To: Design
From: Engineering manager
Subject: Kick-off, reception guide robot with touchscreen

We supply equipment to operators of office towers, clinics and exhibition halls. They want a robot that greets visitors, answers by voice and by touch, leads them to a room, and patrols the hall between visits. It needs a head that turns toward the person speaking. We plan to build 100 a year.

What it has to do:
- Lead at a walking pace of at least 0.8 m/s on level floors, and turn on the spot.
- Stop within 0.5 m from full speed. It works among the public, so ISO 13482 applies. An emergency stop must be within a bystander's reach.
- Cross sills of 10 mm and ramps of 1 in 12. Floors are indoors: stone, vinyl and short carpet.
- Work 8 hours at an average draw of 75 W, and be full again after 8 hours at night.
- Carry a touchscreen of at least 11 inches and a contactless card reader. Everything a visitor touches lies 850 to 1,350 mm above the floor, for people standing and seated.
- Take a press of 30 N anywhere on the screen without lifting a wheel.
- Turn its head 50 degrees each way and nod 12 degrees each way.

Limits:
- At most 600 mm wide, 650 mm deep and 1,600 mm high, so that it fits lifts and doorways.
- At most 70 kg, so that two people can load it into a van.
- If it goes dead in a corridor, one person must be able to push it away.

It must use our existing charging dock. The dock meets the robot at the back on its centre line, with contacts 70 and 105 mm above the floor and an infrared beacon at 142 mm.

Processes, materials and suppliers are open.

The designer's answer:

**A tall robot on a small base**

The brief allows 600 x 650 mm of floor, yet wants a screen about a metre up. Tipping therefore governs. I expect about 56 kg and reckon stability with 60 kg, its centre of mass 373 mm up and 8 mm ahead of the axle; both are estimates until a unit is weighed. Two cases count:

- An emergency stop at 1.5 m/s²: 60 x 1.5 = 90 N, and 90 x 0.373 = 34 N m forward.
- A press of 30 N at the top of the picture, 1.2 m up: 28 N of it is level, so at most 33 N m backward.

**Wheels in the middle, castors at the corners**

Two driven wheels at the front with castors behind would be simpler. On a base of 650 mm with its axle 120 mm from the front, though, the tail would sweep a radius of 530 mm through the visitors. With the axle in the middle nothing reaches beyond 360 mm. I put 152 mm wheels 380 mm apart and four castors at the corners, as far out as they can swivel inside the skirt.

Six wheels on a rigid frame would leave the driven ones hanging over a dip, so these two are sprung. A trailing arm is the usual answer. At the motor's peak of 8 N m a wheel pulls 105 N, and on a 100 mm arm pivoted at axle height that shifts its load by 105 x 76 / 100 = 80 N. Instead each wheel's carrier slides straight up and down on two 12 mm shafts, and pulling changes nothing. It rises 12 mm and drops 10 mm.

The spring gives 5 N/mm and is compressed by 23.5 mm: 118 N, plus about 31 N of drive weight, makes 150 N on each wheel. The castors keep about 290 N. Rolling forward, the front pair touches 148 mm ahead of the axle, so the rear pair lifts at 290 x 0.148 - 5 = 38 N m. Backward the limit is 48 N m. Both cases pass.

**Weight where it helps**

The chassis is a 12 mm steel plate, 24 mm above the floor, of about 11 kg. In aluminium it would lose 7.5 kg, and the centre of mass would rise to about 420 mm. The castors would then hold 27 N m against the 33 N m that a stop asks, so steel stays. The deck is 6 mm steel. The battery lies on it, over the axle.

**Driving and climbing**

Each wheel has a 60 W brushless motor with a 25:1 gearhead: 3,000 rpm becomes 120 rpm, or 0.95 m/s, of which the motor driver allows 0.85. It gives 0.19 x 25 x 0.85 = 4 N m continuously. A ramp of 1 in 12 asks 49 N, or 1.9 N m a wheel. Rolling a wheel up a 10 mm sill from rest takes 150 N x 38 mm = 5.7 N m, within the peak.

The gearhead's shaft only turns the wheel. A steel axle in two 6002 bearings carries it. At 200 N on a sill the outer bearing sees 200 x 51.5 / 23 = 450 N, well inside its static rating of about 2.8 kN. The carriers are milled from 6061, with bearing seat and motor pilot bored in one set-up.

**A mast inside a thin skin**

A load-bearing shell would need large, stiff mouldings. At 100 a year I prefer a frame of four 20 mm aluminium profiles with laser-cut trays, and shells that carry only themselves and light fittings. The shells are vacuum-formed ABS, 3 mm thick on the body and 2.5 mm on head, arms and screen. Injection tools of that size don't suit this volume. Forming asks for draft and no undercuts, so the shells of body and head part at the side seam and lean in from it by 1.5 degrees. Small fittings with curved faces are sintered in PA12, and the straight lugs are routed from ABS plate. Sheet pieces are laser-cut and bent, round ones turned.

**A screen for two eye heights**

At 0.6 m, a standing visitor with eyes at 1,550 mm looks down on the screen's centre by 36 degrees, a seated one at 1,200 mm by 8. The screen leans 22 degrees, midway. I use a 12.9 inch tablet. An industrial panel would need video and touch leads through the torso; the tablet needs a 5 V lead and talks by radio. A steel cradle takes the press to rails in the housing, and two 2 mm steel brackets take it through the torso to the mast. The fixed arms join housing and torso.

**Neck and head**

A stepper straight under the head would give 0.4 N m and block the middle. Beside the neck, through a 4:1 belt, I count on 1 N m, and the shaft's 18 mm bore is free for the head's leads. Neck and head weigh about 2.3 kg. With a radius of gyration of 0.1 m, reaching 60 degrees a second in 0.1 s takes 0.24 N m. Two 6806 bearings, 55 mm apart, hold the shaft.

The tilt servo is rated 1.5 N m. With the mass taken 100 mm above its axis, 15 degrees ask 2.3 x 9.81 x 0.1 x sin 15° = 0.6 N m. A 30 N shove at the crown makes 5.6 N m, more than the servo's 4.5 N m at stall. The head then yields to a hard stop at 18 degrees.

**Stopping without the computer**

From 0.85 m/s a stop at 1.5 m/s² takes 241 mm, and 50 ms of sensor delay add 42 mm. The rubber safety edge has only 20 mm of overtravel, so it can't be the first guard. A laser scanner and ultrasonic sensors first slow the robot to 0.15 m/s, from which it stands within 15 mm, delay included. Cliff and floor sensors watch for stairs. All of them act on the motor driver without the computer, through closed loops that a broken lead opens.

Two stop buttons, one on the torso's back and one on its front beneath the screen, work in series through a safety relay. The drives ramp down, and after 0.8 s they lose power and the brakes fall in. Down a ramp, at a friction of 0.3, only 90 - 49 = 41 N brake the robot. It therefore keeps to 0.5 m/s there and stands within 0.75 s. A key-locked handle behind the front door lets both brakes off by cable for pushing.

**Power and leads**

The pack is lithium iron phosphate, 25.6 V and 30 Ah: 768 Wh, of which 8 hours at 75 W use 600. At 5 A it refills in about 6 hours. Leads run inside the mast through saddles and grommets that pass their plugs. The Bowden cables lie in wide bends so that their wires slide.

**Building it and getting back in**

The chassis takes castors, guide shafts and drives. Deck and mast, built up as a unit, come down onto them, and the harness is laid. Neck and head frame follow. The skirt and the front shells of body and torso go on from the bottom up, then screen and arms. The battery slides in from behind, and the rear shells close it in. The head's shells follow. A rear cover gives access to the fuses. The skirt's halves come off with the robot standing.

**Check against the brief**

- Size: met. 510 wide, 563 deep and 1,442 mm high, about 1,450 with the head nodding.
- Mass: met by estimate, 56 kg.
- Speed: met on the level, 0.85 m/s. Turning on the spot: met.
- Stopping: met by calculation, 0.28 m, where the floor gives a friction of 90 / 300 = 0.3.
- Emergency stop within reach: met, 1,095 mm up on the back and 875 mm on the front. With the rear button alone one would have to reach round the torso from the front, and the person it drives toward needs a stop most. The screen overhangs the front button by about 100 mm: a standing visitor sees all of it from 1.3 m away, but none of it from closer than 0.7 m, so a yellow label beside the card reader has to point down to it; the model below doesn't contain it yet. Visitors may sometimes press it by mistake.
- Ramp: met by calculation. At its foot a wheel still carries 115 N, so the climb needs a friction of 49 / 230 = 0.21. An emergency stop at 1.5 m/s² on the way down would ask 34 + 49 x 0.373 = 52 N m where the floor grips well, so the rear castors would lift and the robot lean on its springs; it tips at an estimated 68 N m. The motor driver can't tell a ramp by itself, so it is set to brake at 0.7 m/s² whenever it begins at 0.5 m/s or less, which asks (42 + 49) x 0.373 = 34 N m on the way down and ends 0.5 m/s in 0.71 s; only a stop from a crawl, over in 0.1 s, keeps to 1.5 m/s².
- Sill: to be tested. The castors may need 150 N from rest, a friction of 0.5, and the driven wheels 37.7 / 66 = 0.57 at the sill's edge, which wet stone may not give. If they slip, it needs tyres with more grip, or larger wheels and castors.
- Short carpet: not shown. Its drag has to be measured against the motors' continuous 2 x 4 / 0.076 = 105 N, of which a ramp takes 49 N.
- Running time: met with a new pack. Once it has lost a quarter of its capacity, it falls short of 8 hours. The 8 hours take 600 / 25.6 = 23.4 Ah, so it has to be exchanged when its gauge shows less than 26 Ah after a full charge, which leaves a tenth for the gauge's error.
- Recharging: about 6 hours if the dock gives 5 A. The brief doesn't state its voltage and current, so I have to ask for them.
- Dock: contacts and receiver are at the given heights. From 200 mm up the body overhangs the contacts by 13 to 15 mm, so the fit to the dock's housing is to be tested; if it touches, the contacts must stand out further.
- Screen, card reader and touch heights: met, 12.9 inches, 951 to 1,204 mm, and 855 to 895 mm at the front stop button.
- Press of 30 N: met on level floors, 33 against 48 N m. Missed facing up a ramp of 1 in 12 after backing, where 33 + 49 x 0.373 = 51 N m lifts the front castors: either the rear ones move further out, or you agree that it takes no touches there.
- Head: met, 60 and 15 degrees each way.
- Pushing when dead: to be tested, since the gearheads turn along. The push has to be worked out from their back-driving torque; if it is too much for one person, they must change.
- ISO 13482: to be assessed. The risk assessment and the performance levels of stop circuit, scanner and speed limit are still to be drawn up.

Two weak spots remain. A dead stop against a kerb at the motors' full 0.955 m/s would leave an estimated 11.5 J, where 14 J would tip the robot, so it relies on its sensors to slow it first. The scanner's beam, 84 mm up, passes over a low kerb, so the motor driver holds full speed to 0.85 m/s: that leaves 11.5 x (0.85 / 0.955)² = 9.1 J. And in directions more than about 7 degrees off its heading, the screen's corners and the arms reach up to 47 mm beyond the safety edge. The scanner's inner field guards them against what stands on the floor; it is set 60 mm outside arms and screen. It can't see a table top at their height, so a sensor or contact edge has to be added up there.

design.py (build123d, millimetres) builds the pieces and their assembly, and ends with product, the parts list, where each made piece names the folder of its shop programs. Its other words: bodies: what moves as one, the first standing still; joins: how the copies of a body hold; joints: a tree, each at 0 in the pose drawn; holds_by: the pair that keeps a setting, or hand, or load; stops: copies that meet at the end of a range; couples: gears, screws, belts and cables; rolls: how it runs on the floor; springs: their two ends; cables: drawn only; order: each copy with the way it comes from, and how far; show: about six seconds of the product at work; along: threaded on before the wire is fixed; yearly: how many are made in a year; spec: the ratings, loads, sizes and flows of such a product; drives: what moves each axis. Part 1 of 4:

FILE: design.py
import functools
import math
from bisect import bisect
from itertools import accumulate

from build123d import *


# ---------------------------------------------------------------- the skin
# Rows: height at the side seam, half width, half depth, fullness (2 is an ellipse), how far the row drops in front, and how steeply it leaves the seam.
SKIRT = [(-10, 236, 250, 2.5, 0, 0), (74, 236, 250, 2.5, 0, 0), (128, 240, 254, 2.5, 0, 0), (208, 245, 259, 2.5, 0, 0), (240, 247, 261, 2.5, 0, 0)]
BODY = [(165, 253, 268, 2.5, 0, 0), (255, 253, 268, 2.5, 0, 0), (320, 250, 265, 2.5, 34, 21), (400, 242, 259, 2.45, 84, 52), (456, 235, 254, 2.4, 119, 74),
        (465, 232, 251, 2.4, 122, 76), (471, 227, 245, 2.4, 122, 76), (500, 200, 203, 2.55, 106, 67), (528, 179, 170, 2.8, 86, 56),
        (554, 170, 153, 2.95, 66, 44), (585, 168, 147, 3, 44, 31), (680, 168, 147, 3, 0, 0), (830, 168, 147, 3, 0, 0)]
DOOR = [(240, 270, 300, 2.4, 0, 0), (420, 258, 282, 2.4, 110, 55), (460, 240, 258, 2.4, 114, 57), (500, 207, 215, 2.55, 96, 48), (528, 182, 178, 2.8, 78, 39), (554, 170, 154, 2.95, 64, 32), *BODY[-3:]]
TORSO = [(730, 174, 152, 3, 0, 0), (760, 174, 152, 3, 0, 0), (786, 178, 156, 3, 0, 0), (1128, 178, 156, 3, 0, 0), (1160, 174, 151, 3, 0, 0), (1184, 161, 136, 2.8, 0, 0),
         (1196, 136, 112, 2.5, 0, 0), (1201, 98, 85, 2.15, 0, 0), (1203, 72, 70, 2, 0, 0), (1205, 64, 64, 2, 0, 0), (1211, 62, 62, 2, 0, 0), (1240, 62, 62, 2, 0, 0)]
HEAD = [(1205, 66, 66, 2, 0, 0), (1226, 76, 76, 2, 0, 0), (1236, 91, 91, 2, 0, 0), (1248, 116, 119, 2.2, 0, 0), (1262, 131, 138, 2.4, 0, 0), (1274, 135, 143, 2.5, 0, 0),
        (1318, 139, 146, 2.5, 0, 0), (1355, 137, 143, 2.5, 0, 0), (1394, 128, 134, 2.5, 0, 0), (1412, 118, 124, 2.4, 0, 0), (1426, 101, 107, 2.3, 0, 0),
        (1436, 69, 75, 2.1, 0, 0), (1440, 40, 44, 2, 0, 0), (1441.5, 14, 15, 2, 0, 0)]
SKIRT_ROW, BULB_ROW, COLUMN_ROW, TORSO_ROW = SKIRT[1], BODY[1], BODY[-1], TORSO[3]  # where the walls run straight up
FRONT, REAR = -1, 1
WALL, THIN_WALL = 3, 2.5  # formed shells of the body; of head, arms and screen
DRAFT = math.tan(math.radians(1.5))  # the halves lean in from the side seam
SEAM, BOND = 0.6, 0.05  # gap between two shells; glue line
FAR = 700  # a cut that goes right through

SKIRT_Z, BODY_Z, TORSO_Z, HEAD_Z = (22, 206), (200, 798), (762, 1211), (1236, 1445)
DOOR_W, DOOR_Z, DOOR_SAG, DOOR_R, DOOR_GAP = 202, 445, 12, 16, 1.2
HINGE_X, HINGE_Y, HINGE_Z, CATCH_Z, DOOR_OPEN = 80, -126, 750, 600, 70  # the door is a flap that lifts by its lip
HINGE_PIN, FRAME_T, CHEEK_T, KNUCKLE_R, RIB_FACE, RIB_END, HINGE_PLAY = (4, 22), 12, 5, 5.5, 7, 20, 0.3
SCOOP_Z, SCOOP_SAG, SCOOP_LAP = 421, 26, 9  # finger scoop under the door's lip
NOTCH_W, NOTCH_TOP_W, NOTCH_Z = 186, 152, 791
STRIP_W, STRIP_H, STRIP_Z, PORT_X = 110, 38, 762, 30
VISOR_Z, VISOR_W, VISOR_TOP_W, VISOR_T, VISOR_LAP, VISOR_END = (1316, 1394), 250, 234, 2, 6, -56
BROW_Z, BROW_D = 1416, 28
MOUTH_W, MOUTH_H, MOUTH_Z, MIC_X = 72, 15, 1287, 30
EAR_D, EAR_Z, EAR_X, EAR_DISC_D, EAR_DISC_T = 96, 1340, 145, 70, 1
TILT_Z, COLLAR_R, COLLAR_Z = 1255, 82, (1213, 1263)

SCREEN_LEAN = 22
SCREEN = Plane((0, -238, 1113), x_dir=(1, 0, 0), z_dir=(0, -math.cos(math.radians(SCREEN_LEAN)), math.sin(math.radians(SCREEN_LEAN))))
BEZEL_W, BEZEL_TOP, BEZEL_FOOT, BEZEL_CREASE, BEZEL_DEPTH, BEZEL_R, BEZEL_EDGE, BEZEL_DRAFT = 378, 116, -174, -109, 50, 20, 7, 2
WINDOW_W, WINDOW_H, HOME_X, HOME_D = 268, 196, 138, 18
SOUND_X, SOUND_Y, SOUND_SLOT = 145, 72, (32, 5)
READER_X, READER_Y, READER_W, READER_H = 87, -145, 84, 41

ARM = [(-268, 1010, 24), (-268, 947, 24), (-60, 938, 90), (92, 1128, 45), (15, 1185, 45), (-118, 1028, 45)]  # y, z, corner radius
ARM_X, ARM_T, ARM_EDGE, ARM_DRAFT = 192, 46, 17, 3
WRIST_Y, WRIST_PITCH, WRIST_X, WRIST_T = -128, 18, 170, 14  # behind the screen housing
SHOULDER, SHOULDER_D, SHOULDER_SCREW = (-2, 1088), 76, (-18, 12)  # y and z; its screws: y, and z each way
ARM_PLATE_T, ARM_PEG, SHOULDER_PEG_PITCH, WRIST_PEG_PITCH = 4, (5, 3.5), 44, 22

# ---------------------------------------------------------------- fastenings
PITCH = {3: 0.5, 4: 0.7, 5: 0.8, 6: 1, 12: 1, 16: 1, 19: 1, 20: 1, 22: 1}
CLEAR = {3: 3.4, 4: 4.5, 5: 5.5, 6: 6.6, 3.5: 3.9, 4.2: 4.5}
FLOAT = {4: 5, 4.2: 5.5}  # clearance holes that take up the scatter of a formed shell
PILOT = {3.5: 2.7, 4.2: 3.3}  # for thread-forming screws
INSERT_D, INSERT_L, CLINCH_D, BOARD_POST_D, BOARD_POST_L, SLEEVE_D = 5, 6, 5.4, 4.2, 10, 8
TAP_DEPTH = {3: 8, 4: 12, 6: 15}  # of blind threads
LEAD, TIGHT = 0.5, 0.03  # lead-in chamfer; how much smaller a pin's hole is reamed
PEG, PEG_OUT, DIMPLE_D, DIMPLE_DEPTH, LUG_PEG_Y = (3, 8), 1, 3.1, 1.2, (12, 48)  # what is bonded in a shell has two pegs, which find blind holes in its wall

# ---------------------------------------------------------------- chassis and wheels
CHASSIS_Z, CHASSIS_T, PLATE_T = 24, 12, 6
CHASSIS_TOP = CHASSIS_Z + CHASSIS_T
WHEEL_D, WHEEL_W, WHEEL_X, RIM_D, WHEEL_WEB, WHEEL_PCD = 152, 36, 190, 120, 6, 48
AXLE_Z, BAY = WHEEL_D / 2, (168, 76)  # in the chassis, for a wheel: from this x outward, half length
CARRIER_X, CARRIER = 126, (136, 56, 40)  # the block round the axle
B6002, B6806, F625 = (15, 32, 9), (30, 42, 7), (5, 16, 5)  # bore, outside, width
SEAT_Z, MOTOR_PILOT, MOTOR_PITCH, COVER_PCD, COVER_T = 8, 25, 47, 41, 2  # along the carrier, from its inner face
AXLE_START, CLIP_D, CLIP_T, AXLE_SHOULDER_D, HUB_Z, HUB_D, HUB_T, HUB_PILOT = 5, 14.3, 1, 19.5, 46, 64, 6, 20
JOURNAL_D = B6002[0] + 0.005  # ground to k5
SHAFT_D, KEY_W, KEY_TO = 8, 3, 5.4  # the gearhead's shaft and key
GEARMOTOR_L, GEARMOTOR_D, GEARMOTOR_FLANGE, BRAKE_LEVER = 120, 56, 6, (98, 46)  # the lever: how far along the motor, how far from its axis
# Each carrier slides straight up and down on two shafts, so that neither pulling nor braking changes its wheel's load. It rises over a sill, and drops into a dip.
DROOP, BUMP, STOP_DISC_D, STOP_T = 10, 12, 20, 2
GUIDE_Y, GUIDE_D, GUIDE_FOOT, GUIDE_FLOAT, GUIDE_WASHER = 46, 12, (9, 11), 0.2, (6.4, 17, 3)  # a shaft's foot floats in the chassis until the carrier has lined it up
BUSHING_D, BUSHING_L, BUSHING_FLANGE, BUSHING_PITCH, BUSHING_SEAT = 21, 57, (42, 27, 6), 32, 1.9  # linear ball bushing LMH12LUU; the seat: its flange under a screw's head
POST_X, CARRIER_TOP, SPRING_POCKET = CARRIER_X + CARRIER[2] / 2, AXLE_Z + CARRIER[1] / 2, (34, 3)
POST_TIP, POST_D, POST_TOP = (16, 35), 21, (25, 15)  # its tip is the stop, its top centres the spring
# A spring of 5 N/mm and the drive's own weight put 150 N on a wheel: 200 on a sill of 10, which leaves the castors down, and 115 at the foot of a ramp of 1 in 12.
# The emergency stop's 90 N need a friction of 0.3. From rest the castors climb that sill either way with a pull of 150 N at most, and a wheel with 5.7 N m.
SPRING_WIRE, SPRING_D, SPRING_COILS, SPRING_FREE = 3.2, 33, 8, 127.5
# The castors stand as far out as they can swivel inside the skirt. With 60 kg at a height of 373 all four stay down to 38 N m forward, 48 backward and 29 sideways;
# then the robot leans on its springs, and it tips at 68 N m forward and 82 sideways. An emergency stop asks 34 N m; a harder one lifts the wheels, and so brakes no harder.
CASTOR_X, CASTOR_Y, CASTOR_H, CASTOR_D, CASTOR_W, CASTOR_TRAIL, CASTOR_PLATE, CASTOR_PITCH, CASTOR_ROOM = 100, 168, 100, 75, 25, 20, (60, 2), 44, 60
BEAM_TOP, BEAM = CASTOR_H + PLATE_T, [(163, 112, 8), (184, 134, 8), (184, 156, 8), (133, 200, 8), (52, 200, 6), (38, 184, 6)]  # cut back for the scanner
SPACER_D, BEAM_FEET, STANDOFF_X, STANDOFF_Y = 16, [(25, 160), (172, 145)], 150, 125
SCANNER_Y, SCANNER, SCANNER_SCREWS = -214, (50, 70, 47.5), [(-19, -201), (19, -201)]  # width, height, height of its beam
SCAN_SLOT = (330, 16)  # lets out 190 degrees
SKIRT_FOOT_SCREW, SKIRT_LUG_SCREW, SKIRT_LUG, SKIRT_LUG_DECK = (22, 95), (16, 185), (190, 28, 12), (200, 14)  # x at the front and y at the side; y and z; from x, half width, thick; x and y
CLIFFS, CLIFF_D, CLIFF_L = [(x, y) for px, y in ((42, -229), (196, -112), (42, 229), (196, 112)) for x in (-px, px)], 12, 30  # at any angle, either way, one is 36 or more ahead of the first wheel
EDGE_Z, EDGE_T, EDGE_X, EDGE_END, EDGE_LEAD_D = (42, 67), 45, 255, -90, 12  # the safety edge round the front of the skirt's foot stands 26 proud of the body
BOX_Y, SENSOR_BOX, BOX_PITCH, BOX_PORTS, BOX_ROW = 75, (116, 44, 18), 128, range(-49, 50, 14), 11
SONAR_X, SONAR_Z, SONAR_D, SONAR_FACE_D, SONAR_NUT = 161, 117, 16, 19, (19, 3)
BACK_SONAR_X = 60  # this pair looks straight back; from 180 behind the skirt the four cones leave no gap
CONTACT_Z, CONTACT_D, CONTACT_L, TERMINAL_REACH, DOCK_EYE_Z, SWITCH_Z = (70, 105), 22, 17, 10, 142, 178  # at the back

# ---------------------------------------------------------------- deck and mast
DECK_Z, DECK = 205, (468, 484, 195)
DECK_TOP = DECK_Z + PLATE_T
GROMMETS, GROMMET_D = [(0, -100), (150, 88), (-150, 88), (100, 180), (-100, 180)], 35  # their bore passes the motors' plugs
AIR_HOLES, AIR_D, DECK_WINDOW = [(-70, -165), (70, -165)], 90, (110, 140, 15)
DRIVER_Y, DRIVER, DRIVER_PITCH = 186, (150, 97, 31), (142, 60)
BATTERY_Y, BATTERY, BATTERY_SOCKETS, TRAY_T, TRAY_LIP = 26, (150, 180, 195), [(45, 66), (-45, 66)], 1.5, 22  # power and data
BAR, BAR_PITCH, BATTERY_PAD, BATTERY_GAP = (190, 40), 170, (130, 30, 10), 7
MAST_X, MAST_Y, PROFILE, MAST_TOP, MAST_TAP = 110, (-60, 70), 20, 1125, 18
UPRIGHTS = [(x, y) for y in MAST_Y for x in (-MAST_X, MAST_X)]
SHEET_T, SHEET_R = 3, 3
TRAY_Y, FAN_Y = MAST_Y[0] + PROFILE / 2, MAST_Y[1] + PROFILE / 2  # the uprights' rear faces
TRAY_BACK = TRAY_Y + SHEET_T
TRAY_PIN, TRAY_PIN_Z, BRACE_HOLE = (4, 20), (670, 980), 60  # two dowels in the uprights set each tray's height
SADDLE, SADDLE_HOLE, BRACE_SADDLE_Z, TRAY_SADDLE = (30, 22, 5), 4.8, 417, (88, 950)  # they hold the harness
BRACE_Z, COLUMN_TRAY_Z, TORSO_TRAY_Z, FAN_PLATE_Z = (420, 500), (580, 760), (860, 1100), (850, 930)  # their screws in the uprights
COLUMN_LUG_X, COLUMN_LUG_Z, TORSO_LUG_X, TORSO_LUG_Z, BULB_LUG_X = 142, (625, 735), 152, (830, 1005), 219
LUG_H, LUG_Y, LUG_R, LUG_PILOT, LUG_THROUGH, EAR_REACH = 20, 22, 3.5, 16, 14, 10
FRAME_SCREW_Z, PANEL_X, PANEL_Z = (594, 750), 80, 545  # behind the door: the brakes' release, and the socket for a hand charger
RELEASE_TAIL, RELEASE_BLOCK = (14, 30), 28  # the release's rod behind the tray, and the contact block round it
SAFETY_Z, SAFETY, SAFETY_PITCH, SAFETY_SOCKETS = 665, (90, 70, 25), (104, 50), (-28, 0, 28)
POWER_Z, POWER_BOARD, POWER_PITCH, POWER_MIDDLE = 665, (190, 110), (180, 100), 20
POWER_SOCKETS = {"battery": (-66, -44), "drives": (29, -35), "dock": (-84, 40), "charger": (-65, 40), "main switch": (-46, -8), "safety": (51, -13), "computer": (-32, 44), "tablet": (-2, 44),
                 "neck": (32, 44), "left fan": (52, 44), "right fan": (67, 44), "sensor bus": (72, -12), "chest sensor": (72, -22), "base sensors": (72, -32), "battery data": (72, -42),
                 "router": (48, -27), "scanner": (48, -42)}  # on the board, seen from behind
NECK_SOCKETS = {"supply": (-14, 24), "stepper": (-36, -14), "home": (34, -5), "servo": (34, -23), "usb": (12, -36)}
NECK_BOARD_Z, NECK_BOARD, NECK_BOARD_PITCH, BOARD_T = 1010, (100, 70), (90, 60), 1.6
ROUTER_Z, ROUTER, ROUTER_PITCH = 562, (104, 80, 25), (118, 50)
COMPUTER_Z, COMPUTER, COMPUTER_PITCH = 865, (150, 110, 46), (164, 80)
FAN_X, FAN_Z, FAN, FAN_PITCH, GUARD_T = 48, 890, (80, 25), 71.5, 5
COLUMN_WAY, TORSO_WAY, WAY_D = (0, 750), (0, 1075), 25  # their grommets pass a USB plug
TORSO_COVER, COLUMN_COVER, COVER_R, COVER_GAP, COVER_EDGE = (200, 815, 1060), (200, 625, 745), 14, 1, (10, 22)  # width, foot, top
VENT, VENT_PITCH, STOP_Z, STOP_PAD, RESET_X = (64, 5), 11, 1095, (140, 56, 3), 48
FRONT_STOP_Z = 875  # of the second stop button, beneath the screen

# ---------------------------------------------------------------- inside the screen housing
TABLET, TABLET_R, GASKET_H, GASKET_T = (305.7, 220.6, 6.9), 18, 214, 3  # 12.9 inch tablet
TABLET_Z = -THIN_WALL - 2.2  # the sound passes between its glass and the bezel
TABLET_PAD, TABLET_PAD_Y, TABLET_GAP, TABLET_PLUG, PLUG_ROOM = (280, 30, 5), 52, 3.5, (10, 10, 12), (30, 16)
CRADLE_Z, CRADLE, CRADLE_LIP, CRADLE_SCREW = TABLET_Z - TABLET[2] - TABLET_GAP, (340, 140, 1.5), 16, (162, 42)
RAIL_X, RAIL_POST = 146, (170, 100)
SPEAKER_X, SPEAKER_Z, SPEAKER, DUCT_W = 169.5, -6, (28, 40, 9), 34  # beside the tablet, each with a duct to its slot
DEPTH_Y, DEPTH_CAMERA, DEPTH_PITCH, LEAD_SLOT = -149.5, (90, 25, 25), 60, (9, 18)  # behind the housing's foot it looks at the floor ahead; the slot passes a USB plug
# Beside it two floor sensors look down along the housing's back. Their spots lie outside the tyres and 480 ahead of the front castors; a stop from full speed takes 283.
FLOOR_X, FLOOR_Y, FLOOR_SPLAY, FLOOR_SENSOR, FLOOR_SCREWS, FLOOR_LEAD, FLOOR_LEAD_D = 110, -152, 6, (32, 20, 12), [(-12.7, 5), (12.7, 5)], (0, -3), 10  # the hole passes an M8 plug
BACK_T, BRACKET_T, BRACKET_X, BRACKET_Z, BRACKET_FOOT, BRACKET_FOOT_X = 3, 2, (54, 85), (1026, 1120), (-72, 18), 115
BRACKET_GAP, BLANK_Y, BLANK_TAB, BLANK_TAB_Z = 5, -147, (4, 14), (1045, 1090)  # round the brackets in the torso; the plate that closes the rest
FOOT_SCREWS = [(x, y) for x in (-104, 104) for y in (-57, 3)]
WEB_SCREWS = [(x, z) for x in (-64, 64) for z in (1058, 1104)]
SCREEN_WAY = (0, -27)

# ---------------------------------------------------------------- neck and head frame
SHOULDER_TOP = MAST_TOP + PLATE_T
HOUSING_Z, HOUSING_L, HOUSING_D, HOUSING_SPIGOT, HOUSING_FLANGE, HOUSING_PCD, HOUSING_LIP = 1127, 65, 58, (50, 4), (78, 6), 67, (38, 3)
HOUSING_TOP, STOP_PCD, STOP_PLATE_R, PIN_R, PIN = HOUSING_Z + HOUSING_L, 50, 46, 36, (6, 16)
PAN_STOP, TILT_STOP, TILT_STOP_REACH = 65, 18, (38, 52)  # hard stops, past the controller's ranges; where the head plate lands on the yoke
HOME_R, HOME_PIN, HOME_PITCH, SHOULDER_WAYS = 40, (4, 14), 19, [(-70, 20), (70, 20)]
NECK_Z, NECK_BORE, NECK_SHOULDER_D, NECK_FLANGE, NECK_PILOT, NECK_TOP = 1122, 18, 33.5, (88, 6), (28, 5), 1217
BELT_PITCH, BELT_W, BELT_T, TEETH, BELT_Z, GROOVE_D, GROOVE_DEPTH, GROOVE_ENTRY = 3, 9, 1.2, (15, 60), 1108, 1.9, 1.28, 0.3  # HTD 3M
PULLEY_D = [round(z * BELT_PITCH / math.pi - 0.76, 2) for z in TEETH]
PULLEY_W, PULLEY_PCD, STEPPER_Y, STEPPER, STEPPER_PITCH = 10, 24, 72.6, (42.3, 40), 31  # NEMA 17, on a belt of 88 teeth
STEPPER_TAP, WASHER, END_FLOAT = 4.5, (3.2, 7, 0.5), 0.2  # the pulley's hub stands clear of the lower bearing, so that its screws don't load the balls
YOKE_Z, YOKE_X, YOKE_W, YOKE_SCREW = NECK_TOP + 3, 50, 50, (20, 28)
SERVO, SERVO_AXIS, SERVO_SCREWS = (33.5, 58.5, 44), 13.75, [(y, z) for y in (-12.5, 12.5) for z in (20, 40)]
HORN_D, HORN_PCD, FORK_X, FORK_W, FORK_TOP, IDLER_D, IDLER_PITCH = 26, 18, 53, 44, 1314, 8, 17
IDLER_SEAT = F625[1] - 0.01  # N7; the bearing's flange lies between the cheek and the pin's shoulder
HEAD_PLATE_SCREW, HEAD_WAY, HEAD_WAY_D = (36, 10), (-12, 0), WAY_D + 4
HEAD_TOP, FACE_Y, FACE_W, FACE_Z, EYE_X, EYE_D = FORK_TOP + SHEET_T, -70, 176, 1355, 58, 50
FACE_PITCH, EYE_PITCH, BROW_PITCH, BROW_L = 22, 30, 18, 54
HUB_Y, USB_HUB, HUB_PITCH = 45, (96, 36, 14), 108
TEMPLE_SCREW, EAR_SCREW, EAR_SEAT, MAGNET_Y, MAGNET = (111, 18), (17, 13), 140.3, 26, (6, 3)
STRIP_Y, MOUTH_Y, MIC_D, MIC_L = (-144.5, -139), -131, 9.7, 5
PLUG, DRIVER_SOCKETS, COMPUTER_SOCKETS, ROUTER_SOCKETS, HUB_SOCKETS = 4, (-55, -33, -11, 11, 33, 55), (-54, -27, 0, 27, 54), (-28, 0, 28), (-36, -18, 0, 18, 36)  # how far sockets stand out; their x
BUTTON_D, SWITCH_D, STOP_D = 19, 20, 22


# ---------------------------------------------------------------- lofting the skin
@functools.cache
def eased(rows):
    """Many rows on curves through the given ones, which never overshoot them. Each ends with how much the skin looks up there."""
    steps = [math.hypot(b[0] - a[0], b[1] - a[1]) for a, b in zip(rows, rows[1:])]
    rates = [[(v - u) / h for u, v in zip(a, b)] for a, b, h in zip(rows, rows[1:], steps)]
    slopes = [rates[0], *([2 * p * q / (p + q) if p * q > 0 else 0 for p, q in zip(a, b)] for a, b in zip(rates, rates[1:])), rates[-1]]
    out = []
    for k, h in enumerate(steps):
        count = max(round(h * 5), 8)
        for t in (i / count for i in range(count)):
            out.append([(1 + 2 * t) * (1 - t) ** 2 * a + t * (1 - t) ** 2 * h * p + t * t * (3 - 2 * t) * b + t * t * (t - 1) * h * q
                        for a, b, p, q in zip(rows[k], rows[k + 1], slopes[k], slopes[k + 1])])
    out.append(list(rows[-1]))
    return [[*row, math.sin(math.atan2(a[1] - b[1], b[0] - a[0]))] for a, row, b in zip([out[0], *out], out, [*out[1:], out[-1]])]


def spot(row, turn, side):
    """A point of a row, `turn` radians round from +X on that side; past the seam it runs straight on."""
    z, a, b, n, drop, slope, up = row
    c, s = math.cos(turn), math.sin(turn)
    r = 1 / abs(c) if s < 0 else (abs(c) ** n + abs(s) ** n) ** (-1 / n)
    u, v = r * c, r * s
    lean, fall = DRAFT * b * v, (slope + (drop - slope) * v) * v * (side == FRONT)
    return Vector((a - lean) * u, b * v * side, z - fall - lean * up * max(u * u, 1 - a / 120))


TURNS = [math.pi * k / 24 for k in range(-1, 26)]


def ring(points):
    """The closed outline through the points of one row."""
    return Wire([Edge.make_spline(points, parameters=list(range(len(points)))), Edge.make_line(points[-1], points[0])])


def outward(below, row, above, turn, side):
    along = spot(row, turn + 1e-4, side) - spot(row, turn - 1e-4, side)
    return along.cross(spot(above, turn, side) - spot(below, turn, side)).normalized() * side


@functools.cache
def lofted(rows, side, wall):
    fine = eased(rows)
    gaps = [math.hypot(b[0] - a[0], b[1] - a[1]) for a, b in zip(fine, fine[1:])]
    heading = [math.atan2(b[1] - a[1], b[0] - a[0]) for a, b in zip(fine, fine[1:])]
    steps = [min(max(0.25 * g / (abs(q - p) + 1e-9), 2.5), 20) for g, p, q in zip(gaps, heading, [*heading[1:], heading[-1]])]
    for k in [*range(1, len(steps)), *range(len(steps) - 1, 0, -1)]:  # the step between two rows changes gently
        steps[k], steps[k - 1] = min(steps[k], steps[k - 1] + 0.15 * gaps[k]), min(steps[k - 1], steps[k] + 0.15 * gaps[k])
    run = [0, *accumulate(g / h for g, h in zip(gaps, steps))]
    count, rings = math.ceil(run[-1]), []
    for k in [*(bisect(run, run[-1] * i / count) - 1 for i in range(count)), len(fine) - 1]:  # closer rows where the outline turns
        below, row, above = fine[max(k - 1, 0)], fine[k], fine[min(k + 1, len(fine) - 1)]
        points = [spot(row, t, side) - outward(below, row, above, t, side) * wall for t in TURNS]
        if k in (0, len(fine) - 1):  # flat ends
            tilt = DRAFT * side * row[-1]
            level = sum(p.Z + tilt * p.Y for p in points) / len(points)
            points = [Vector(p.X, p.Y, level - tilt * p.Y) for p in points]
        rings.append(ring(points))
    return Solid.make_loft(rings)


def skin(rows, side, wall=0.0):
    """The solid inside a skin, `wall` under its surface: the front half or the rear half; both run past the seam."""
    return lofted(tuple(rows), side, wall)


def on_skin(rows, z, side, x=None, y=None, wall=0.0):
    """The place on a skin at that height and that x (or y, on the +X side), with its z outward."""
    fine = eased(tuple(rows))
    k = bisect([r[0] for r in fine], z)
    row = [p + (q - p) * (z - fine[k - 1][0]) / (fine[k][0] - fine[k - 1][0]) for p, q in zip(fine[k - 1], fine[k])]
    low, high = 0, math.pi / 2
    for _ in range(40):
        turn = (low + high) / 2
        p = spot(row, turn, side)
        low, high = (turn, high) if (p.X > abs(x) if y is None else abs(p.Y) < abs(y)) else (low, turn)
    turn = math.pi - turn if y is None and x < 0 else turn
    out, p = outward(fine[k - 1], row, fine[k], turn, side), spot(row, turn, side)
    return Plane(Vector(p.X, p.Y, z) - out * wall, x_dir=Vector(0, 0, 1).cross(out), z_dir=out).location


def plan(row, wall):
    """The floor plan inside upright walls, both halves."""
    flat = (0, *row[1:4], 0, 0, 0)
    with BuildSketch() as s:
        add(Face(ring([spot(flat, t, REAR) - outward(flat, flat, (1, *flat[1:]), t, REAR) * wall for t in TURNS])))
        Rectangle(FAR, FAR, align=(Align.CENTER, Align.MIN), mode=Mode.INTERSECT)
        mirror(about=Plane.XZ)
    return s.sketch


def block(x, y, z, mode=Mode.ADD):
    """A box between two values on each axis."""
    with Locations((sum(x) / 2, sum(y) / 2, sum(z) / 2)):
        Box(abs(x[1] - x[0]), abs(y[1] - y[0]), abs(z[1] - z[0]), mode=mode)


def both(v):
    return (-v, v)


@functools.cache
def half_shell(rows, side, heights, wall):
    with BuildPart() as p:
        add(skin(rows, side))
        block(both(FAR), (side * SEAM / 2, side * FAR), heights, Mode.INTERSECT)
        add(skin(rows, side, wall), mode=Mode.SUBTRACT)
    return p.part


def routed(rows, side, heights, wall, cuts):
    """A formed half shell with the openings that the router cuts along Y; their sketch has x across and y up."""
    with BuildPart() as p:
        add(half_shell(tuple(rows), side, heights, wall))
        extrude(Plane.XZ * cuts, FAR, dir=(0, side, 0), mode=Mode.SUBTRACT)
    return p.part


def rounded(corners):
    """A face through (x, y, radius) corners."""
    with BuildSketch() as s:
        Polygon(*[c[:2] for c in corners], align=None)
        for x, y, r in corners:
            if r:
                fillet(s.vertices().sort_by_distance((x, y, 0))[0], r)
    return s.sketch


def mirrored(corners):
    """Corners of the right half, from the bottom up, and then those of the left."""
    return [*corners, *((-x, y, r) for x, y, r in reversed(corners))]


def tongue(width, low, sag, radius):
    """The outline of the door and of its opening: upright sides and a bowed foot, open at the top."""
    half, top = width / 2, BODY_Z[1] + 20
    with BuildSketch() as s:
        with BuildLine():
            Polyline((half, low + sag), (half, top), (-half, top), (-half, low + sag))
            ThreePointArc((-half, low + sag), (0, low), (half, low + sag))
        make_face()
        fillet(s.vertices().group_by(Axis.Y)[0], radius)
    return s.sketch


# ---------------------------------------------------------------- features and places
UP, DOWN, LEFT, RIGHT, AHEAD, BEHIND = (0, 0, 1), (0, 0, -1), (1, 0, 0), (-1, 0, 0), (0, -1, 0), (0, 1, 0)
ON, UNDER = (Align.CENTER, Align.CENTER, Align.MIN), (Align.CENTER, Align.CENTER, Align.MAX)
OVER = Rot(180, 0, 0)  # turned face down
HALF_TURN = [Location(), Rot(0, 0, 180)]  # the left side and the right


def facing(point, way):
    return Plane(point, z_dir=way).location


def grid(pitch, centre=(0, 0)):
    return [(centre[0] + x, centre[1] + y) for x in both(pitch[0] / 2) for y in both(pitch[1] / 2)]


def circle(pcd, count, start=0):
    return [(pcd / 2 * math.cos(math.radians(a)), pcd / 2 * math.sin(math.radians(a))) for a in (start + 360 * k / count for k in range(count))]


def either_side(at, z):
    """A place on the +X side, and the same turned over onto the -X side about the height z."""
    return [at, Pos(0, 0, z) * Rot(0, 180, 0) * Pos(0, 0, -z) * at]


def holes(points, d):
    with Locations(*points):
        Circle(d / 2, mode=Mode.SUBTRACT)


def drill(places, d, depth):
    with Locations(*places):
        Cylinder(d / 2, depth, align=UNDER, mode=Mode.SUBTRACT)


def tap(places, d):
    """A blind thread, with its drilled hole three pitches deeper."""
    drill(places, d, TAP_DEPTH[d])
    drill(places, d - PITCH[d], TAP_DEPTH[d] + 3 * PITCH[d])


def pierce(places, d, reach=6):
    """Holes through a shell."""
    with Locations(*places):
        Cylinder(d / 2, 2 * reach, mode=Mode.SUBTRACT)


def dimple(places):
    """Blind holes in a shell's inner face, for the pegs of what is bonded there."""
    drill([at * Pos(0, 0, 1) for at in places], DIMPLE_D, DIMPLE_DEPTH + 1)
    with Locations(*[at * Pos(0, 0, -DIMPLE_DEPTH) for at in places]):
        Cone(0, DIMPLE_D / 2, 0.3 * DIMPLE_D, align=UNDER, mode=Mode.SUBTRACT)  # the drill's point


def pegs(places):
    """Printed on a fitting, to go into those holes."""
    with Locations(*[at * Pos(0, 0, -PEG_OUT) for at in places]):
        Cylinder(PEG[0] / 2 - 0.05, 3 * PEG_OUT, align=ON)


def stepped(steps, lead=LEAD, bore=False):
    """The (radius, z) outline of (diameter, end) steps that start at z = 0, with a chamfer on every outside corner."""
    out, z, way = [], 0, -1 if bore else 1
    for k, (d, end) in enumerate(steps):
        r = d / 2
        rises, falls = (k == 0 or way * (d - steps[k - 1][0]) > 0), (k == len(steps) - 1 or way * (d - steps[k + 1][0]) > 0)
        out += [(r - way * lead, z), (r, z + lead)] if rises and lead else [(r, z)]
        out += [(r, end - lead), (r - way * lead, end)] if falls and lead else [(r, end)]
        z = end
    return out


def section(outside, inside=None):
    """The half section of a round piece about Z."""
    with BuildSketch(Plane.XZ) as s:
        Polygon(*outside, *reversed(inside or [(0, outside[0][1]), (0, outside[-1][1])]), align=None)
    return s.sketch


def folded(points, t, r):
    """The section of a sheet of thickness t, bent square with inside radius r; its middle runs through the points."""
    ways = [Vector(), *((Vector(b) - Vector(a)).normalized() for a, b in zip(points, points[1:])), Vector()]
    faces = []
    for side in (1, -1):  # left and right of the middle
        corners = [(Vector(point) + Vector(UP).cross(before + after) * side * t / 2, side * before.cross(after).Z) for point, before, after in zip(points, ways, ways[1:])]
        faces.append([(at.X, at.Y, 0 if turn == 0 else r if turn > 0 else r + t) for at, turn in corners][::-side])
    return rounded(faces[1] + faces[0])


def upright(y):
    """For a plate that stands across the robot, its own z forward from y."""
    return Plane.XZ.offset(-y).location


DRIVES = [turn * Plane((CARRIER_X, 0, AXLE_Z), x_dir=BEHIND, z_dir=LEFT).location for turn in HALF_TURN]  # z along the axle, outward
GUIDES = [(s * POST_X, s * y) for s in (1, -1) for y in both(GUIDE_Y)]
BUSHING_SEATS = [Plane((x, CARRIER[1] / 2, CARRIER[2] / 2), x_dir=LEFT, z_dir=BEHIND).location for x in both(GUIDE_Y)]  # on a carrier's top
POSTS, SPRING_Z = [(s * POST_X, 0) for s in (1, -1)], CARRIER_TOP - SPRING_POCKET[1]
CASTORS = [(x, y) for y in both(CASTOR_Y) for x in both(CASTOR_X)]
SPACERS = [(x, side * y) for side in (FRONT, REAR) for px, y in BEAM_FEET for x in both(px)]
STANDOFFS = [(x, y) for y in both(STANDOFF_Y) for x in both(STANDOFF_X)]
BATTERY_POSTS, BOX_SCREWS = [(x, BATTERY_Y) for x in both(BAR_PITCH / 2)], [(x, BOX_Y) for x in both(BOX_PITCH / 2)]
SONARS = [turn * on_skin(SKIRT, SONAR_Z, REAR, x) for turn in HALF_TURN[::-1] for x in both(SONAR_X)] + [on_skin(SKIRT, SONAR_Z, REAR, x) for x in both(BACK_SONAR_X)]
CONTACTS = [on_skin(SKIRT, z, REAR, 0) for z in CONTACT_Z]
DOCK_EYE, MAIN_SWITCH, EDGE_LEAD = on_skin(SKIRT, DOCK_EYE_Z, REAR, 0), on_skin(SKIRT, SWITCH_Z, REAR, 0), on_skin(SKIRT, sum(EDGE_Z) / 2, FRONT, y=EDGE_END - 12)
STOP_BUTTON, RESET_BUTTON = on_skin(TORSO, STOP_Z, REAR, 0), on_skin(TORSO, STOP_Z, REAR, RESET_X)
STOP_BUTTONS = [STOP_BUTTON, on_skin(TORSO, FRONT_STOP_Z, FRONT, 0)]


def skirt_screws(y, z):
    """On both sides of the front half, and then of the rear half."""
    return [turn * on_skin(SKIRT, z, half * way, y=y) for half in (FRONT, REAR) for turn, way in zip(HALF_TURN, (1, -1))]


CHASSIS_MIDDLE = CHASSIS_Z + CHASSIS_T / 2
SKIRT_FOOT_SCREWS = [*(on_skin(SKIRT, CHASSIS_MIDDLE, half, x) for half in (FRONT, REAR) for x in both(SKIRT_FOOT_SCREW[0])), *skirt_screws(SKIRT_FOOT_SCREW[1], CHASSIS_MIDDLE)]
SKIRT_TOP_SCREWS, SKIRT_LUG_HOLES = skirt_screws(*SKIRT_LUG_SCREW), grid([2 * v for v in SKIRT_LUG_DECK])
BULB_LUG_Z = DECK_TOP + LUG_H / 2
BODY_SCREWS = [at for z in (BULB_LUG_Z, *COLUMN_LUG_Z) for at in either_side(on_skin(BODY, z, REAR, y=LUG_Y), z)]
TORSO_SCREWS = [at for z in TORSO_LUG_Z for at in either_side(on_skin(TORSO, z, REAR, y=LUG_Y), z)]
SHOULDER_SCREWS = [at for z in both(SHOULDER_SCREW[1]) for at in either_side(on_skin(TORSO, SHOULDER[1] + z, FRONT, y=SHOULDER_SCREW[0], wall=WALL) * OVER, SHOULDER[1])]
EAR_SCREWS = [(y, EAR_Z + z) for y in both(EAR_SCREW[0]) for z in both(EAR_SCREW[1])]
CHIN = Plane.XY.shift_origin((0, BEZEL_CREASE, 0)).rotated((SCREEN_LEAN, 0, 0))  # upright in the product
STOP_PINS = [(PIN_R * math.sin(a), PIN_R * math.cos(a)) for a in both(math.radians(PAN_STOP) + 2 * math.asin(PIN[0] / 2 / PIN_R))]
HOME_SCREWS = [(0, -HOME_R + y) for y in both(HOME_PITCH / 2)]
YOKE_SCREWS = grid([2 * v for v in YOKE_SCREW])
FACE_SCREWS = [(x + s * pitch / 2, z) for x, z, pitch in ((0, FACE_Z, FACE_PITCH), (-EYE_X, FACE_Z, EYE_PITCH), (EYE_X, FACE_Z, EYE_PITCH), (0, BROW_Z, BROW_PITCH)) for s in (-1, 1)]
FRAME_SCREWS, DEPTH_SCREWS = [(x, z) for z in FRAME_SCREW_Z for x in both(HINGE_X)], [(x, DEPTH_Y) for x in both(DEPTH_PITCH / 2)]
FLOOR_SEATS = [Pos(s * FLOOR_X, FLOOR_Y) * Rot(0, 0, s * FLOOR_SPLAY) * OVER for s in (1, -1)]  # on the screen's back, their y along the beam
FAN_SCREWS = [p for x in both(FAN_X) for p in grid((FAN_PITCH, FAN_PITCH), (x, FAN_Z))]
POWER_HOLES, NECK_BOARD_HOLES = grid(POWER_PITCH) + [(POWER_MIDDLE, y) for y in both(POWER_PITCH[1] / 2)], grid(NECK_BOARD_PITCH)
POWER_POSTS, NECK_BOARD_POSTS = [(-x, POWER_Z + z) for x, z in POWER_HOLES], [(x, NECK_BOARD_Z + z) for x, z in NECK_BOARD_HOLES]
COMPUTER_SCREWS, ROUTER_SCREWS, SAFETY_SCREWS = grid(COMPUTER_PITCH, (0, COMPUTER_Z)), grid(ROUTER_PITCH, (0, ROUTER_Z)), grid(SAFETY_PITCH, (0, SAFETY_Z))
HEAD_PLATE_SCREWS = grid([2 * v for v in HEAD_PLATE_SCREW])
WRIST_SCREWS = [(x, WRIST_Y + y) for x in both(WRIST_X) for y in both(WRIST_PITCH / 2)]


def cover_screws(rows, cover):
    width, low, top = cover
    return [on_skin(rows, z, REAR, x) for x in (width / 2 - COVER_EDGE[0], COVER_EDGE[0] - width / 2) for z in (low + COVER_EDGE[1], top - COVER_EDGE[1])]


def lug_pegs(rows, heights):
    """On a front shell's inner face, with their z across the robot and inward: for each lug two."""
    return [either_side(facing(on_skin(rows, z, FRONT, y=y, wall=WALL).position, RIGHT), z)[k] for z in heights for k in (0, 1) for y in LUG_PEG_Y]


def strip_pegs(rows, side, x, heights):
    """On a shell's inner face, with their z square to it and inward: two for an upright strip on the +X side, and two for that on the other."""
    return [either_side(on_skin(rows, z, side, x, wall=WALL) * OVER, sum(heights) / 2)[k] for k in (0, 1) for z in heights]


def ledge_pegs(rows, cover):
    width, low, top = cover
    return strip_pegs(rows, REAR, width / 2 + 6.5, (low + COVER_EDGE[1], top - COVER_EDGE[1]))


BODY_PEGS, TORSO_PEGS, DOOR_PEGS = lug_pegs(BODY, (BULB_LUG_Z, *COLUMN_LUG_Z)), lug_pegs(TORSO, TORSO_LUG_Z), strip_pegs(DOOR, FRONT, HINGE_X, (CATCH_Z, HINGE_Z))
RIB_Z = (CATCH_Z + HINGE_Z) / 2


# ---------------------------------------------------------------- formed shells
def skirt_holes(side):
    groups = [(SONARS + [DOCK_EYE], SONAR_D + 0.5), (CONTACTS, CLEAR[6]), ([MAIN_SWITCH], SWITCH_D + 0.5), ([EDGE_LEAD], EDGE_LEAD_D), (SKIRT_FOOT_SCREWS + SKIRT_TOP_SCREWS, FLOAT[4])]
    return [(own, d) for places, d in groups if (own := [at for at in places if at.position.Y * side > 0])]


def scanner_slot():
    with BuildSketch() as s:
        with Locations((0, CHASSIS_TOP + SCANNER[2])):
            SlotOverall(*SCAN_SLOT)
    return s.sketch


def make_skirt_front():  # each half comes off with the robot standing: down out of the body, and away
    with BuildPart() as p:
        add(routed(SKIRT, FRONT, SKIRT_Z, WALL, scanner_slot()))
        for places, d in skirt_holes(FRONT):
            pierce(places, d)
    return p.part


def make_skirt_rear():
    with BuildPart() as p:
        add(half_shell(tuple(SKIRT), REAR, SKIRT_Z, WALL))
        for places, d in skirt_holes(REAR):
            pierce(places, d)
    return p.part


def door_opening():
    return tongue(DOOR_W + 2 * DOOR_GAP, SCOOP_Z, SCOOP_SAG, DOOR_R)


def make_body_front():
    with BuildPart() as p:
        add(routed(BODY, FRONT, BODY_Z, WALL, door_opening()))
        dimple(BODY_PEGS)
    return p.part


def cover_outline(cover, grow=0):
    width, low, top = cover
    with BuildSketch() as s:
        with Locations((0, (low + top) / 2)):
            RectangleRounded(width + 2 * grow, top - low + 2 * grow, COVER_R + grow)
    return s.sketch


def make_body_rear():
    with BuildPart() as p:
        add(routed(BODY, REAR, BODY_Z, WALL, cover_outline(COLUMN_COVER, COVER_GAP)))
        pierce(BODY_SCREWS, FLOAT[4])
        dimple(ledge_pegs(BODY, COLUMN_COVER))
    return p.part


def strip_outline(grow=0):
    with BuildSketch() as s:
        with Locations((0, STRIP_Z)):
            SlotOverall(STRIP_W + 2 * grow, STRIP_H + 2 * grow)
    return s.sketch


def door_outline():
    return tongue(DOOR_W, DOOR_Z, DOOR_SAG, DOOR_R)


def make_door():
    with BuildPart() as p:
        add(skin(DOOR, FRONT))
        extrude(upright(-100) * door_outline(), FAR, dir=AHEAD, mode=Mode.INTERSECT)
        split(bisect_by=Plane.XY.offset(BODY_Z[1]), keep=Keep.BOTTOM)
        add(skin(DOOR, FRONT, WALL), mode=Mode.SUBTRACT)
        extrude(Plane.XZ * strip_outline(), FAR, dir=AHEAD, mode=Mode.SUBTRACT)
        dimple(DOOR_PEGS)
    return p.part


TORSO_VENTS, COLUMN_VENTS = (FAN_X - 6, FAN_Z, 7), (36, sum(COLUMN_COVER[1:]) / 2, 5)


def vents(half_pitch, z, count):
    with BuildSketch() as s:
        with Locations((0, z)), GridLocations(2 * half_pitch, VENT_PITCH, 2, count):
            SlotOverall(*VENT)
    return s.sketch


def torso_openings():
    with BuildSketch() as s:
        add(rounded(mirrored([(NOTCH_W / 2 + 8, TORSO_Z[0] - 14, 0), (NOTCH_TOP_W / 2, NOTCH_Z, 14)])))
        with Locations((0, sum(BRACKET_Z) / 2)):  # for the screen's brackets
            RectangleRounded(2 * (BRACKET_X[1] + BRACKET_GAP), BRACKET_Z[1] - BRACKET_Z[0] + 2 * BRACKET_GAP, 6)
    return s.sketch


def make_torso_front():
    with BuildPart() as p:
        add(routed(TORSO, FRONT, TORSO_Z, WALL, torso_openings()))
        pierce(SHOULDER_SCREWS, FLOAT[4.2])
        pierce(STOP_BUTTONS[1:], STOP_D + 0.5)
        dimple(TORSO_PEGS)
    return p.part


def make_torso_rear():
    with BuildPart() as p:
        add(routed(TORSO, REAR, TORSO_Z, WALL, cover_outline(TORSO_COVER, COVER_GAP)))
        pierce(TORSO_SCREWS, FLOAT[4])
        pierce([STOP_BUTTON], STOP_D + 0.5)
        pierce([RESET_BUTTON], BUTTON_D + 0.5)
        dimple(ledge_pegs(TORSO, TORSO_COVER))
    return p.part


def service_cover(rows, cover, slots):
    with BuildPart() as p:
        add(skin(rows, REAR))
        extrude(upright(SEAM) * cover_outline(cover), FAR, dir=BEHIND, mode=Mode.INTERSECT)
        add(skin(rows, REAR, WALL), mode=Mode.SUBTRACT)
        extrude(Plane.XZ * vents(*slots), FAR, dir=BEHIND, mode=Mode.SUBTRACT)
        pierce(cover_screws(rows, cover), FLOAT[4])
    return p.part


def make_torso_cover():  # the fans' outlet
    return service_cover(TORSO, TORSO_COVER, TORSO_VENTS)


def make_column_cover():  # air inlet, over the fuses
    return service_cover(BODY, COLUMN_COVER, COLUMN_VENTS)


def mouth_outline(grow=0):
    with BuildSketch() as s:
        with Locations((0, MOUTH_Z)):
            SlotOverall(MOUTH_W + 2 * grow, MOUTH_H + 2 * grow)
    return s.sketch


def face_openings():
    with BuildSketch() as s:
        add(rounded(mirrored([(VISOR_W / 2, VISOR_Z[0], 5), (VISOR_W / 2 - 1, sum(VISOR_Z) / 2, 150), (VISOR_TOP_W / 2, VISOR_Z[1], 6)])))
        with Locations((0, BROW_Z)):
            Circle(BROW_D / 2 + 0.5)
        add(mouth_outline())
    return s.sketch


def ear_holes(side):
    return [facing((x, y, z), (x, 0, 0)) for x in both(EAR_SEAT) for y, z in EAR_SCREWS if y * side > 0]


def make_head_front():
    with BuildPart() as p:
        add(routed(HEAD, FRONT, HEAD_Z, THIN_WALL, face_openings()))
        drill(ear_holes(FRONT), CLEAR[3.5], 10)
    return p.part


def make_head_rear():
    with BuildPart() as p:
        add(half_shell(tuple(HEAD), REAR, HEAD_Z, THIN_WALL))
        drill(ear_holes(REAR), CLEAR[3.5], 10)
    return p.part


def make_visor():
    with BuildPart() as p:
        add(skin(HEAD, FRONT, THIN_WALL + 2 * BOND))
        block(both(FAR), (VISOR_END, -FAR), (VISOR_Z[0] - VISOR_LAP, VISOR_Z[1] + VISOR_LAP), Mode.INTERSECT)
        add(skin(HEAD, FRONT, THIN_WALL + 2 * BOND + VISOR_T), mode=Mode.SUBTRACT)
    return p.part


def bezel_outline(depth, wall):
    grow = depth * math.tan(math.radians(BEZEL_DRAFT)) - wall
    with BuildSketch() as s:
        with Locations((0, (BEZEL_TOP + BEZEL_FOOT) / 2)):
            RectangleRounded(BEZEL_W + 2 * grow, BEZEL_TOP - BEZEL_FOOT + 2 * grow, BEZEL_R + grow)
    return s.sketch


def bezel_body(wall, past=0):
    """The screen housing, `wall` under its surface and `past` beyond its rim. The screen's face is at z = 0."""
    depth = BEZEL_DEPTH + past
    with BuildPart() as p:
        extrude(Pos(0, 0, -depth) * bezel_outline(depth, wall), depth - wall, taper=BEZEL_DRAFT)
        split(bisect_by=CHIN.offset(-wall), keep=Keep.BOTTOM)
        fillet([e for e in p.edges().filter_by(Axis.X) if abs(e.center().Y - BEZEL_CREASE) < 3], 12 - wall)
        front = [f for f in p.faces() if f.normal_at().Z > 0.5]
        fillet([e for f in front for e in f.edges() if sum(e in g.edges() for g in front) == 1], BEZEL_EDGE - wall)
    return p.part


def bezel_openings():
    with BuildSketch() as s:
        RectangleRounded(WINDOW_W, WINDOW_H, 4)
        with Locations((HOME_X, 0)):  # for the tablet's home button
            Circle(HOME_D / 2)
        with Locations(*[(x, SOUND_Y) for x in both(SOUND_X)]):
            SlotOverall(*SOUND_SLOT, rotation=90)
        with Locations((READER_X, READER_Y)):
            RectangleRounded(READER_W, READER_H, 3)
    return s.sketch


def make_bezel():
    with BuildPart() as p:
        add(bezel_body(0, -SEAM))  # its rim clears the wrists
        add(bezel_body(THIN_WALL, 12), mode=Mode.SUBTRACT)
        extrude(bezel_openings(), BEZEL_DEPTH - 10, dir=DOWN, mode=Mode.SUBTRACT)
    return p.part


def arm_outline(grow):
    with BuildSketch() as s:
        add(rounded(ARM))
        offset(amount=grow)
    return s.sketch


def arm_body(wall, past=0):
    """The left arm, `wall` under its surface and `past` beyond its rim."""
    with BuildPart() as p:
        extrude(Plane.YZ.offset(ARM_X - past) * arm_outline(past * math.tan(math.radians(ARM_DRAFT)) - wall), ARM_T + past - wall, dir=LEFT, taper=ARM_DRAFT)
        fillet(p.faces().sort_by(Axis.X)[-1].edges(), ARM_EDGE - wall)
    return p.part


@functools.cache
def make_left_arm():
    with BuildPart() as p:
        add(arm_body(0))
        add(arm_body(THIN_WALL, 12), mode=Mode.SUBTRACT)
    return p.part


def make_right_arm():
    with BuildPart() as p:
        add(make_left_arm().mirror(Plane.YZ))
    return p.part


def make_arm_plate():  # closes the arm's inner side, and has holes for the pegs of shoulder and wrist
    wrist = [SCREEN.from_local_coords((0, WRIST_Y + y, -BEZEL_DEPTH - WRIST_T / 2)) for y in both(WRIST_PEG_PITCH / 2)]
    with BuildPart() as p:
        with BuildSketch():
            add(arm_outline(-THIN_WALL - 0.25))
            holes([*((SHOULDER[0], SHOULDER[1] + z) for z in both(SHOULDER_PEG_PITCH / 2)), *((at.Y, at.Z) for at in wrist)], ARM_PEG[0] + 0.2)
        extrude(amount=ARM_PLATE_T)
    return p.part


# ---------------------------------------------------------------- sintered nylon fittings
def arm_pegs(points):
    with BuildPart() as p:
        with Locations(*[facing((ARM_X, y, z), LEFT) for y, z in points]):
            Cylinder(ARM_PEG[0] / 2, ARM_PEG[1], align=ON)
        chamfer(p.edges().group_by(Axis.X)[-1], LEAD)
    return p.part


def make_shoulder():  # between torso and arm
    with BuildPart() as p:
        with BuildSketch(Plane.YZ.offset(ARM_X)):
            with Locations(SHOULDER):
                Circle(SHOULDER_D / 2)
        extrude(amount=-20)
        extrude(Pos(0, 0, TORSO_Z[0]) * plan(TORSO_ROW, -BOND), FAR, dir=UP, mode=Mode.SUBTRACT)
        block((0, TORSO_ROW[1] + 0.5), (-SEAM, FAR), (0, 2 * FAR), Mode.SUBTRACT)  # the rear shell slides past
        drill([at * Pos(0, 0, -WALL + 1) for at in SHOULDER_SCREWS[::2]], PILOT[4.2], 14)
        add(arm_pegs([(SHOULDER[0], SHOULDER[1] + z) for z in both(SHOULDER_PEG_PITCH / 2)]))
    return p.part


def make_wrist():
    with BuildPart() as p:
        with BuildSketch():
            add(rounded([(ARM_X, -18, 0), (ARM_X, 18, 0), (WRIST_X - 10, 18, 8), (WRIST_X - 10, -18, 8)]))
            holes([(WRIST_X, y) for y in both(WRIST_PITCH / 2)], CLEAR[4])
        extrude(amount=WRIST_T / 2, both=True)
        add(arm_pegs([(y, 0) for y in both(WRIST_PEG_PITCH / 2)]))
    return p.part

def make_door_rib():  # a fork at each end: the upper pin is the hinge, the lower one lands on the frame's magnet
    half, inside = HINGE_Z - RIB_Z, FRAME_T / 2 + HINGE_PLAY
    with BuildPart() as p:
        with BuildSketch(Plane.YZ.offset(HINGE_X)):
            with Locations(*[(HINGE_Y - RIB_FACE, z) for z in both(half)]):
                SlotCenterToCenter(2 * RIB_FACE, 2 * KNUCKLE_R)
            holes([(HINGE_Y, z) for z in both(half)], HINGE_PIN[0] - 0.1)
        extrude(amount=inside + CHEEK_T, both=True)
        block([HINGE_X + x for x in both(inside)], both(FAR), both(FAR), Mode.SUBTRACT)
        block([HINGE_X + x for x in both(inside + CHEEK_T)], (-FAR, HINGE_Y - RIB_FACE), both(half + RIB_END))
        extrude(plan(COLUMN_ROW, WALL + BOND), FAR, both=True, mode=Mode.INTERSECT)
        pegs([Pos(0, 0, -RIB_Z) * at for at in DOOR_PEGS[:2]])
    return p.part


def make_door_frame():  # screwed to the column tray; the open door's rib lands on its ramp
    ramp = [Vector(HINGE_Y, HINGE_Z) + Vector(-RIB_FACE, z).rotate(Axis.Z, -DOOR_OPEN) for z in (RIB_END / 2, RIB_END + 4)]
    nose, tip, spine, r = HINGE_Y - KNUCKLE_R, HINGE_Y + HINGE_PIN[0] / 2, TRAY_Y - FRAME_T, KNUCKLE_R
    with BuildPart() as p:
        with BuildSketch(Plane.YZ):
            add(rounded([(TRAY_Y, FRAME_SCREW_Z[0] - 8, 0), (TRAY_Y, ramp[1].Y, 0), (ramp[1].X, ramp[1].Y, 0), (ramp[0].X, ramp[0].Y, 0), (HINGE_Y + 2, HINGE_Z + r, 0),
                         (nose, HINGE_Z + r, 5), (nose, HINGE_Z - r, 5), (HINGE_Y + 16, HINGE_Z - r, 8), (spine, HINGE_Z - 30, 8),
                         (spine, CATCH_Z + 24, 8), (tip + 16, CATCH_Z + r, 8), (tip, CATCH_Z + r, 1), (tip, CATCH_Z - r, 1)]))
            holes([(HINGE_Y, HINGE_Z)], HINGE_PIN[0] + HINGE_PLAY)
        extrude(amount=FRAME_T / 2, both=True)
        drill([facing((0, TRAY_Y, z), BEHIND) for z in FRAME_SCREW_Z], PILOT[4.2], LUG_PILOT)
        drill([facing((0, tip, CATCH_Z), AHEAD)], MAGNET[0] + 0.2, MAGNET[1])
    return p.part


def make_skirt_lug():  # under the deck, across the skirt's seam
    start, half, t = SKIRT_LUG
    with BuildPart() as p:
        block((start, FAR), (-half, 0), (DECK_Z - t, DECK_Z))
        block((SKIRT_ROW[1] - 6, FAR), (-half, 0), (SKIRT_LUG_SCREW[1] - 8, DECK_Z))
        add(skin(SKIRT, FRONT, WALL + BOND), mode=Mode.INTERSECT)
        drill([(SKIRT_LUG_DECK[0], -SKIRT_LUG_DECK[1], DECK_Z)], PILOT[4.2], t)
        drill(SKIRT_TOP_SCREWS[:1], INSERT_D, LUG_THROUGH + WALL)
        mirror(about=Plane.XZ)
    return p.part


def cover_ledge(rows, row, cover):
    """Bonded in a rear shell along one side of its opening; the cover is screwed to it."""
    width, low, top = cover
    with BuildPart() as p:
        block((width / 2 - 2 * COVER_EDGE[0], width / 2 + 12), (0, FAR), both((top - low) / 2 - 8))
        extrude(plan(row, WALL + BOND), FAR, both=True, mode=Mode.INTERSECT)
        extrude(plan(row, WALL + 7), FAR, both=True, mode=Mode.SUBTRACT)
        drill([Pos(0, 0, -(low + top) / 2) * at for at in cover_screws(rows, cover)[:2]], INSERT_D, 14)
        pegs([Pos(0, 0, -(low + top) / 2) * at for at in ledge_pegs(rows, cover)[:2]])
    return p.part


def make_torso_ledge():
    return cover_ledge(TORSO, TORSO_ROW, TORSO_COVER)


def make_column_ledge():
    return cover_ledge(BODY, COLUMN_ROW, COLUMN_COVER)


def make_stop_pad():  # bonded behind each stop button, it spreads a blow of the palm; the reset button's hole stays empty in front
    with BuildPart() as p:
        block(both(STOP_PAD[0] / 2), (0, FAR), both(STOP_PAD[1] / 2))
        extrude(plan(TORSO_ROW, WALL + BOND), FAR, both=True, mode=Mode.INTERSECT)
        extrude(plan(TORSO_ROW, WALL + STOP_PAD[2]), FAR, both=True, mode=Mode.SUBTRACT)
        pierce([Pos(0, 0, -STOP_Z) * STOP_BUTTON], STOP_D + 0.5, 10)
        pierce([Pos(0, 0, -STOP_Z) * RESET_BUTTON], BUTTON_D + 0.5, 10)
    return p.part


def make_scoop():  # lines the finger scoop under the door's lip
    with BuildPart() as p:
        add(skin(BODY, FRONT, WALL + BOND))
        extrude(upright(-SEAM) * tongue(DOOR_W + 2 * SCOOP_LAP, SCOOP_Z - SCOOP_LAP, SCOOP_SAG, DOOR_R), FAR, dir=AHEAD, mode=Mode.INTERSECT)
        block(both(FAR), both(FAR), (0, DOOR_Z + 45), Mode.INTERSECT)
        add(skin(BODY, FRONT, WALL + 2), mode=Mode.SUBTRACT)
    return p.part


def make_sensor_strip():
    with BuildPart() as p:
        extrude(upright(STRIP_Y[1]) * strip_outline(6), 10, dir=AHEAD)
        extrude(plan(COLUMN_ROW, WALL + BOND), 2 * FAR, dir=UP, mode=Mode.INTERSECT)
        extrude(upright(STRIP_Y[1]) * strip_outline(-0.4), STRIP_Y[1] - STRIP_Y[0], dir=AHEAD)
        drill([facing((-PORT_X, STRIP_Y[0], STRIP_Z), AHEAD)], BUTTON_D + 0.4, 10)
        drill([facing((PORT_X, STRIP_Y[0], STRIP_Z), AHEAD)], SONAR_D + 0.3, 10)
    return p.part


def make_mouth():
    with BuildPart() as flange:
        extrude(upright(MOUTH_Y) * mouth_outline(5), 30, dir=AHEAD)
        add(skin(HEAD, FRONT, THIN_WALL + 2 * BOND), mode=Mode.INTERSECT)
    with BuildPart() as p:
        extrude(upright(MOUTH_Y) * mouth_outline(-0.4), 30, dir=AHEAD)
        add(skin(HEAD, FRONT, 1.2), mode=Mode.INTERSECT)
        add(flange.part)
        microphones = [facing((x, MOUTH_Y, MOUTH_Z), BEHIND) for x in both(MIC_X)]
        drill(microphones, MIC_D + 0.3, MIC_L)
        drill(microphones, 5, 30)
    return p.part


def make_temple():  # joins the head shells to the head plate
    with BuildPart() as p:
        block((TEMPLE_SCREW[0] - 8, FAR), (-30, 0), (HEAD_TOP, HEAD_TOP + 12))
        block((TEMPLE_SCREW[0] + 10, FAR), (-30, 0), (HEAD_TOP, EAR_Z + 24))
        add(skin(HEAD, FRONT, THIN_WALL + BOND), mode=Mode.INTERSECT)
        drill([(TEMPLE_SCREW[0], -TEMPLE_SCREW[1], HEAD_TOP + 12)], PILOT[3.5], 12)
        drill(ear_holes(FRONT)[2:], PILOT[3.5], 25)
        mirror(about=Plane.XZ)
    return p.part
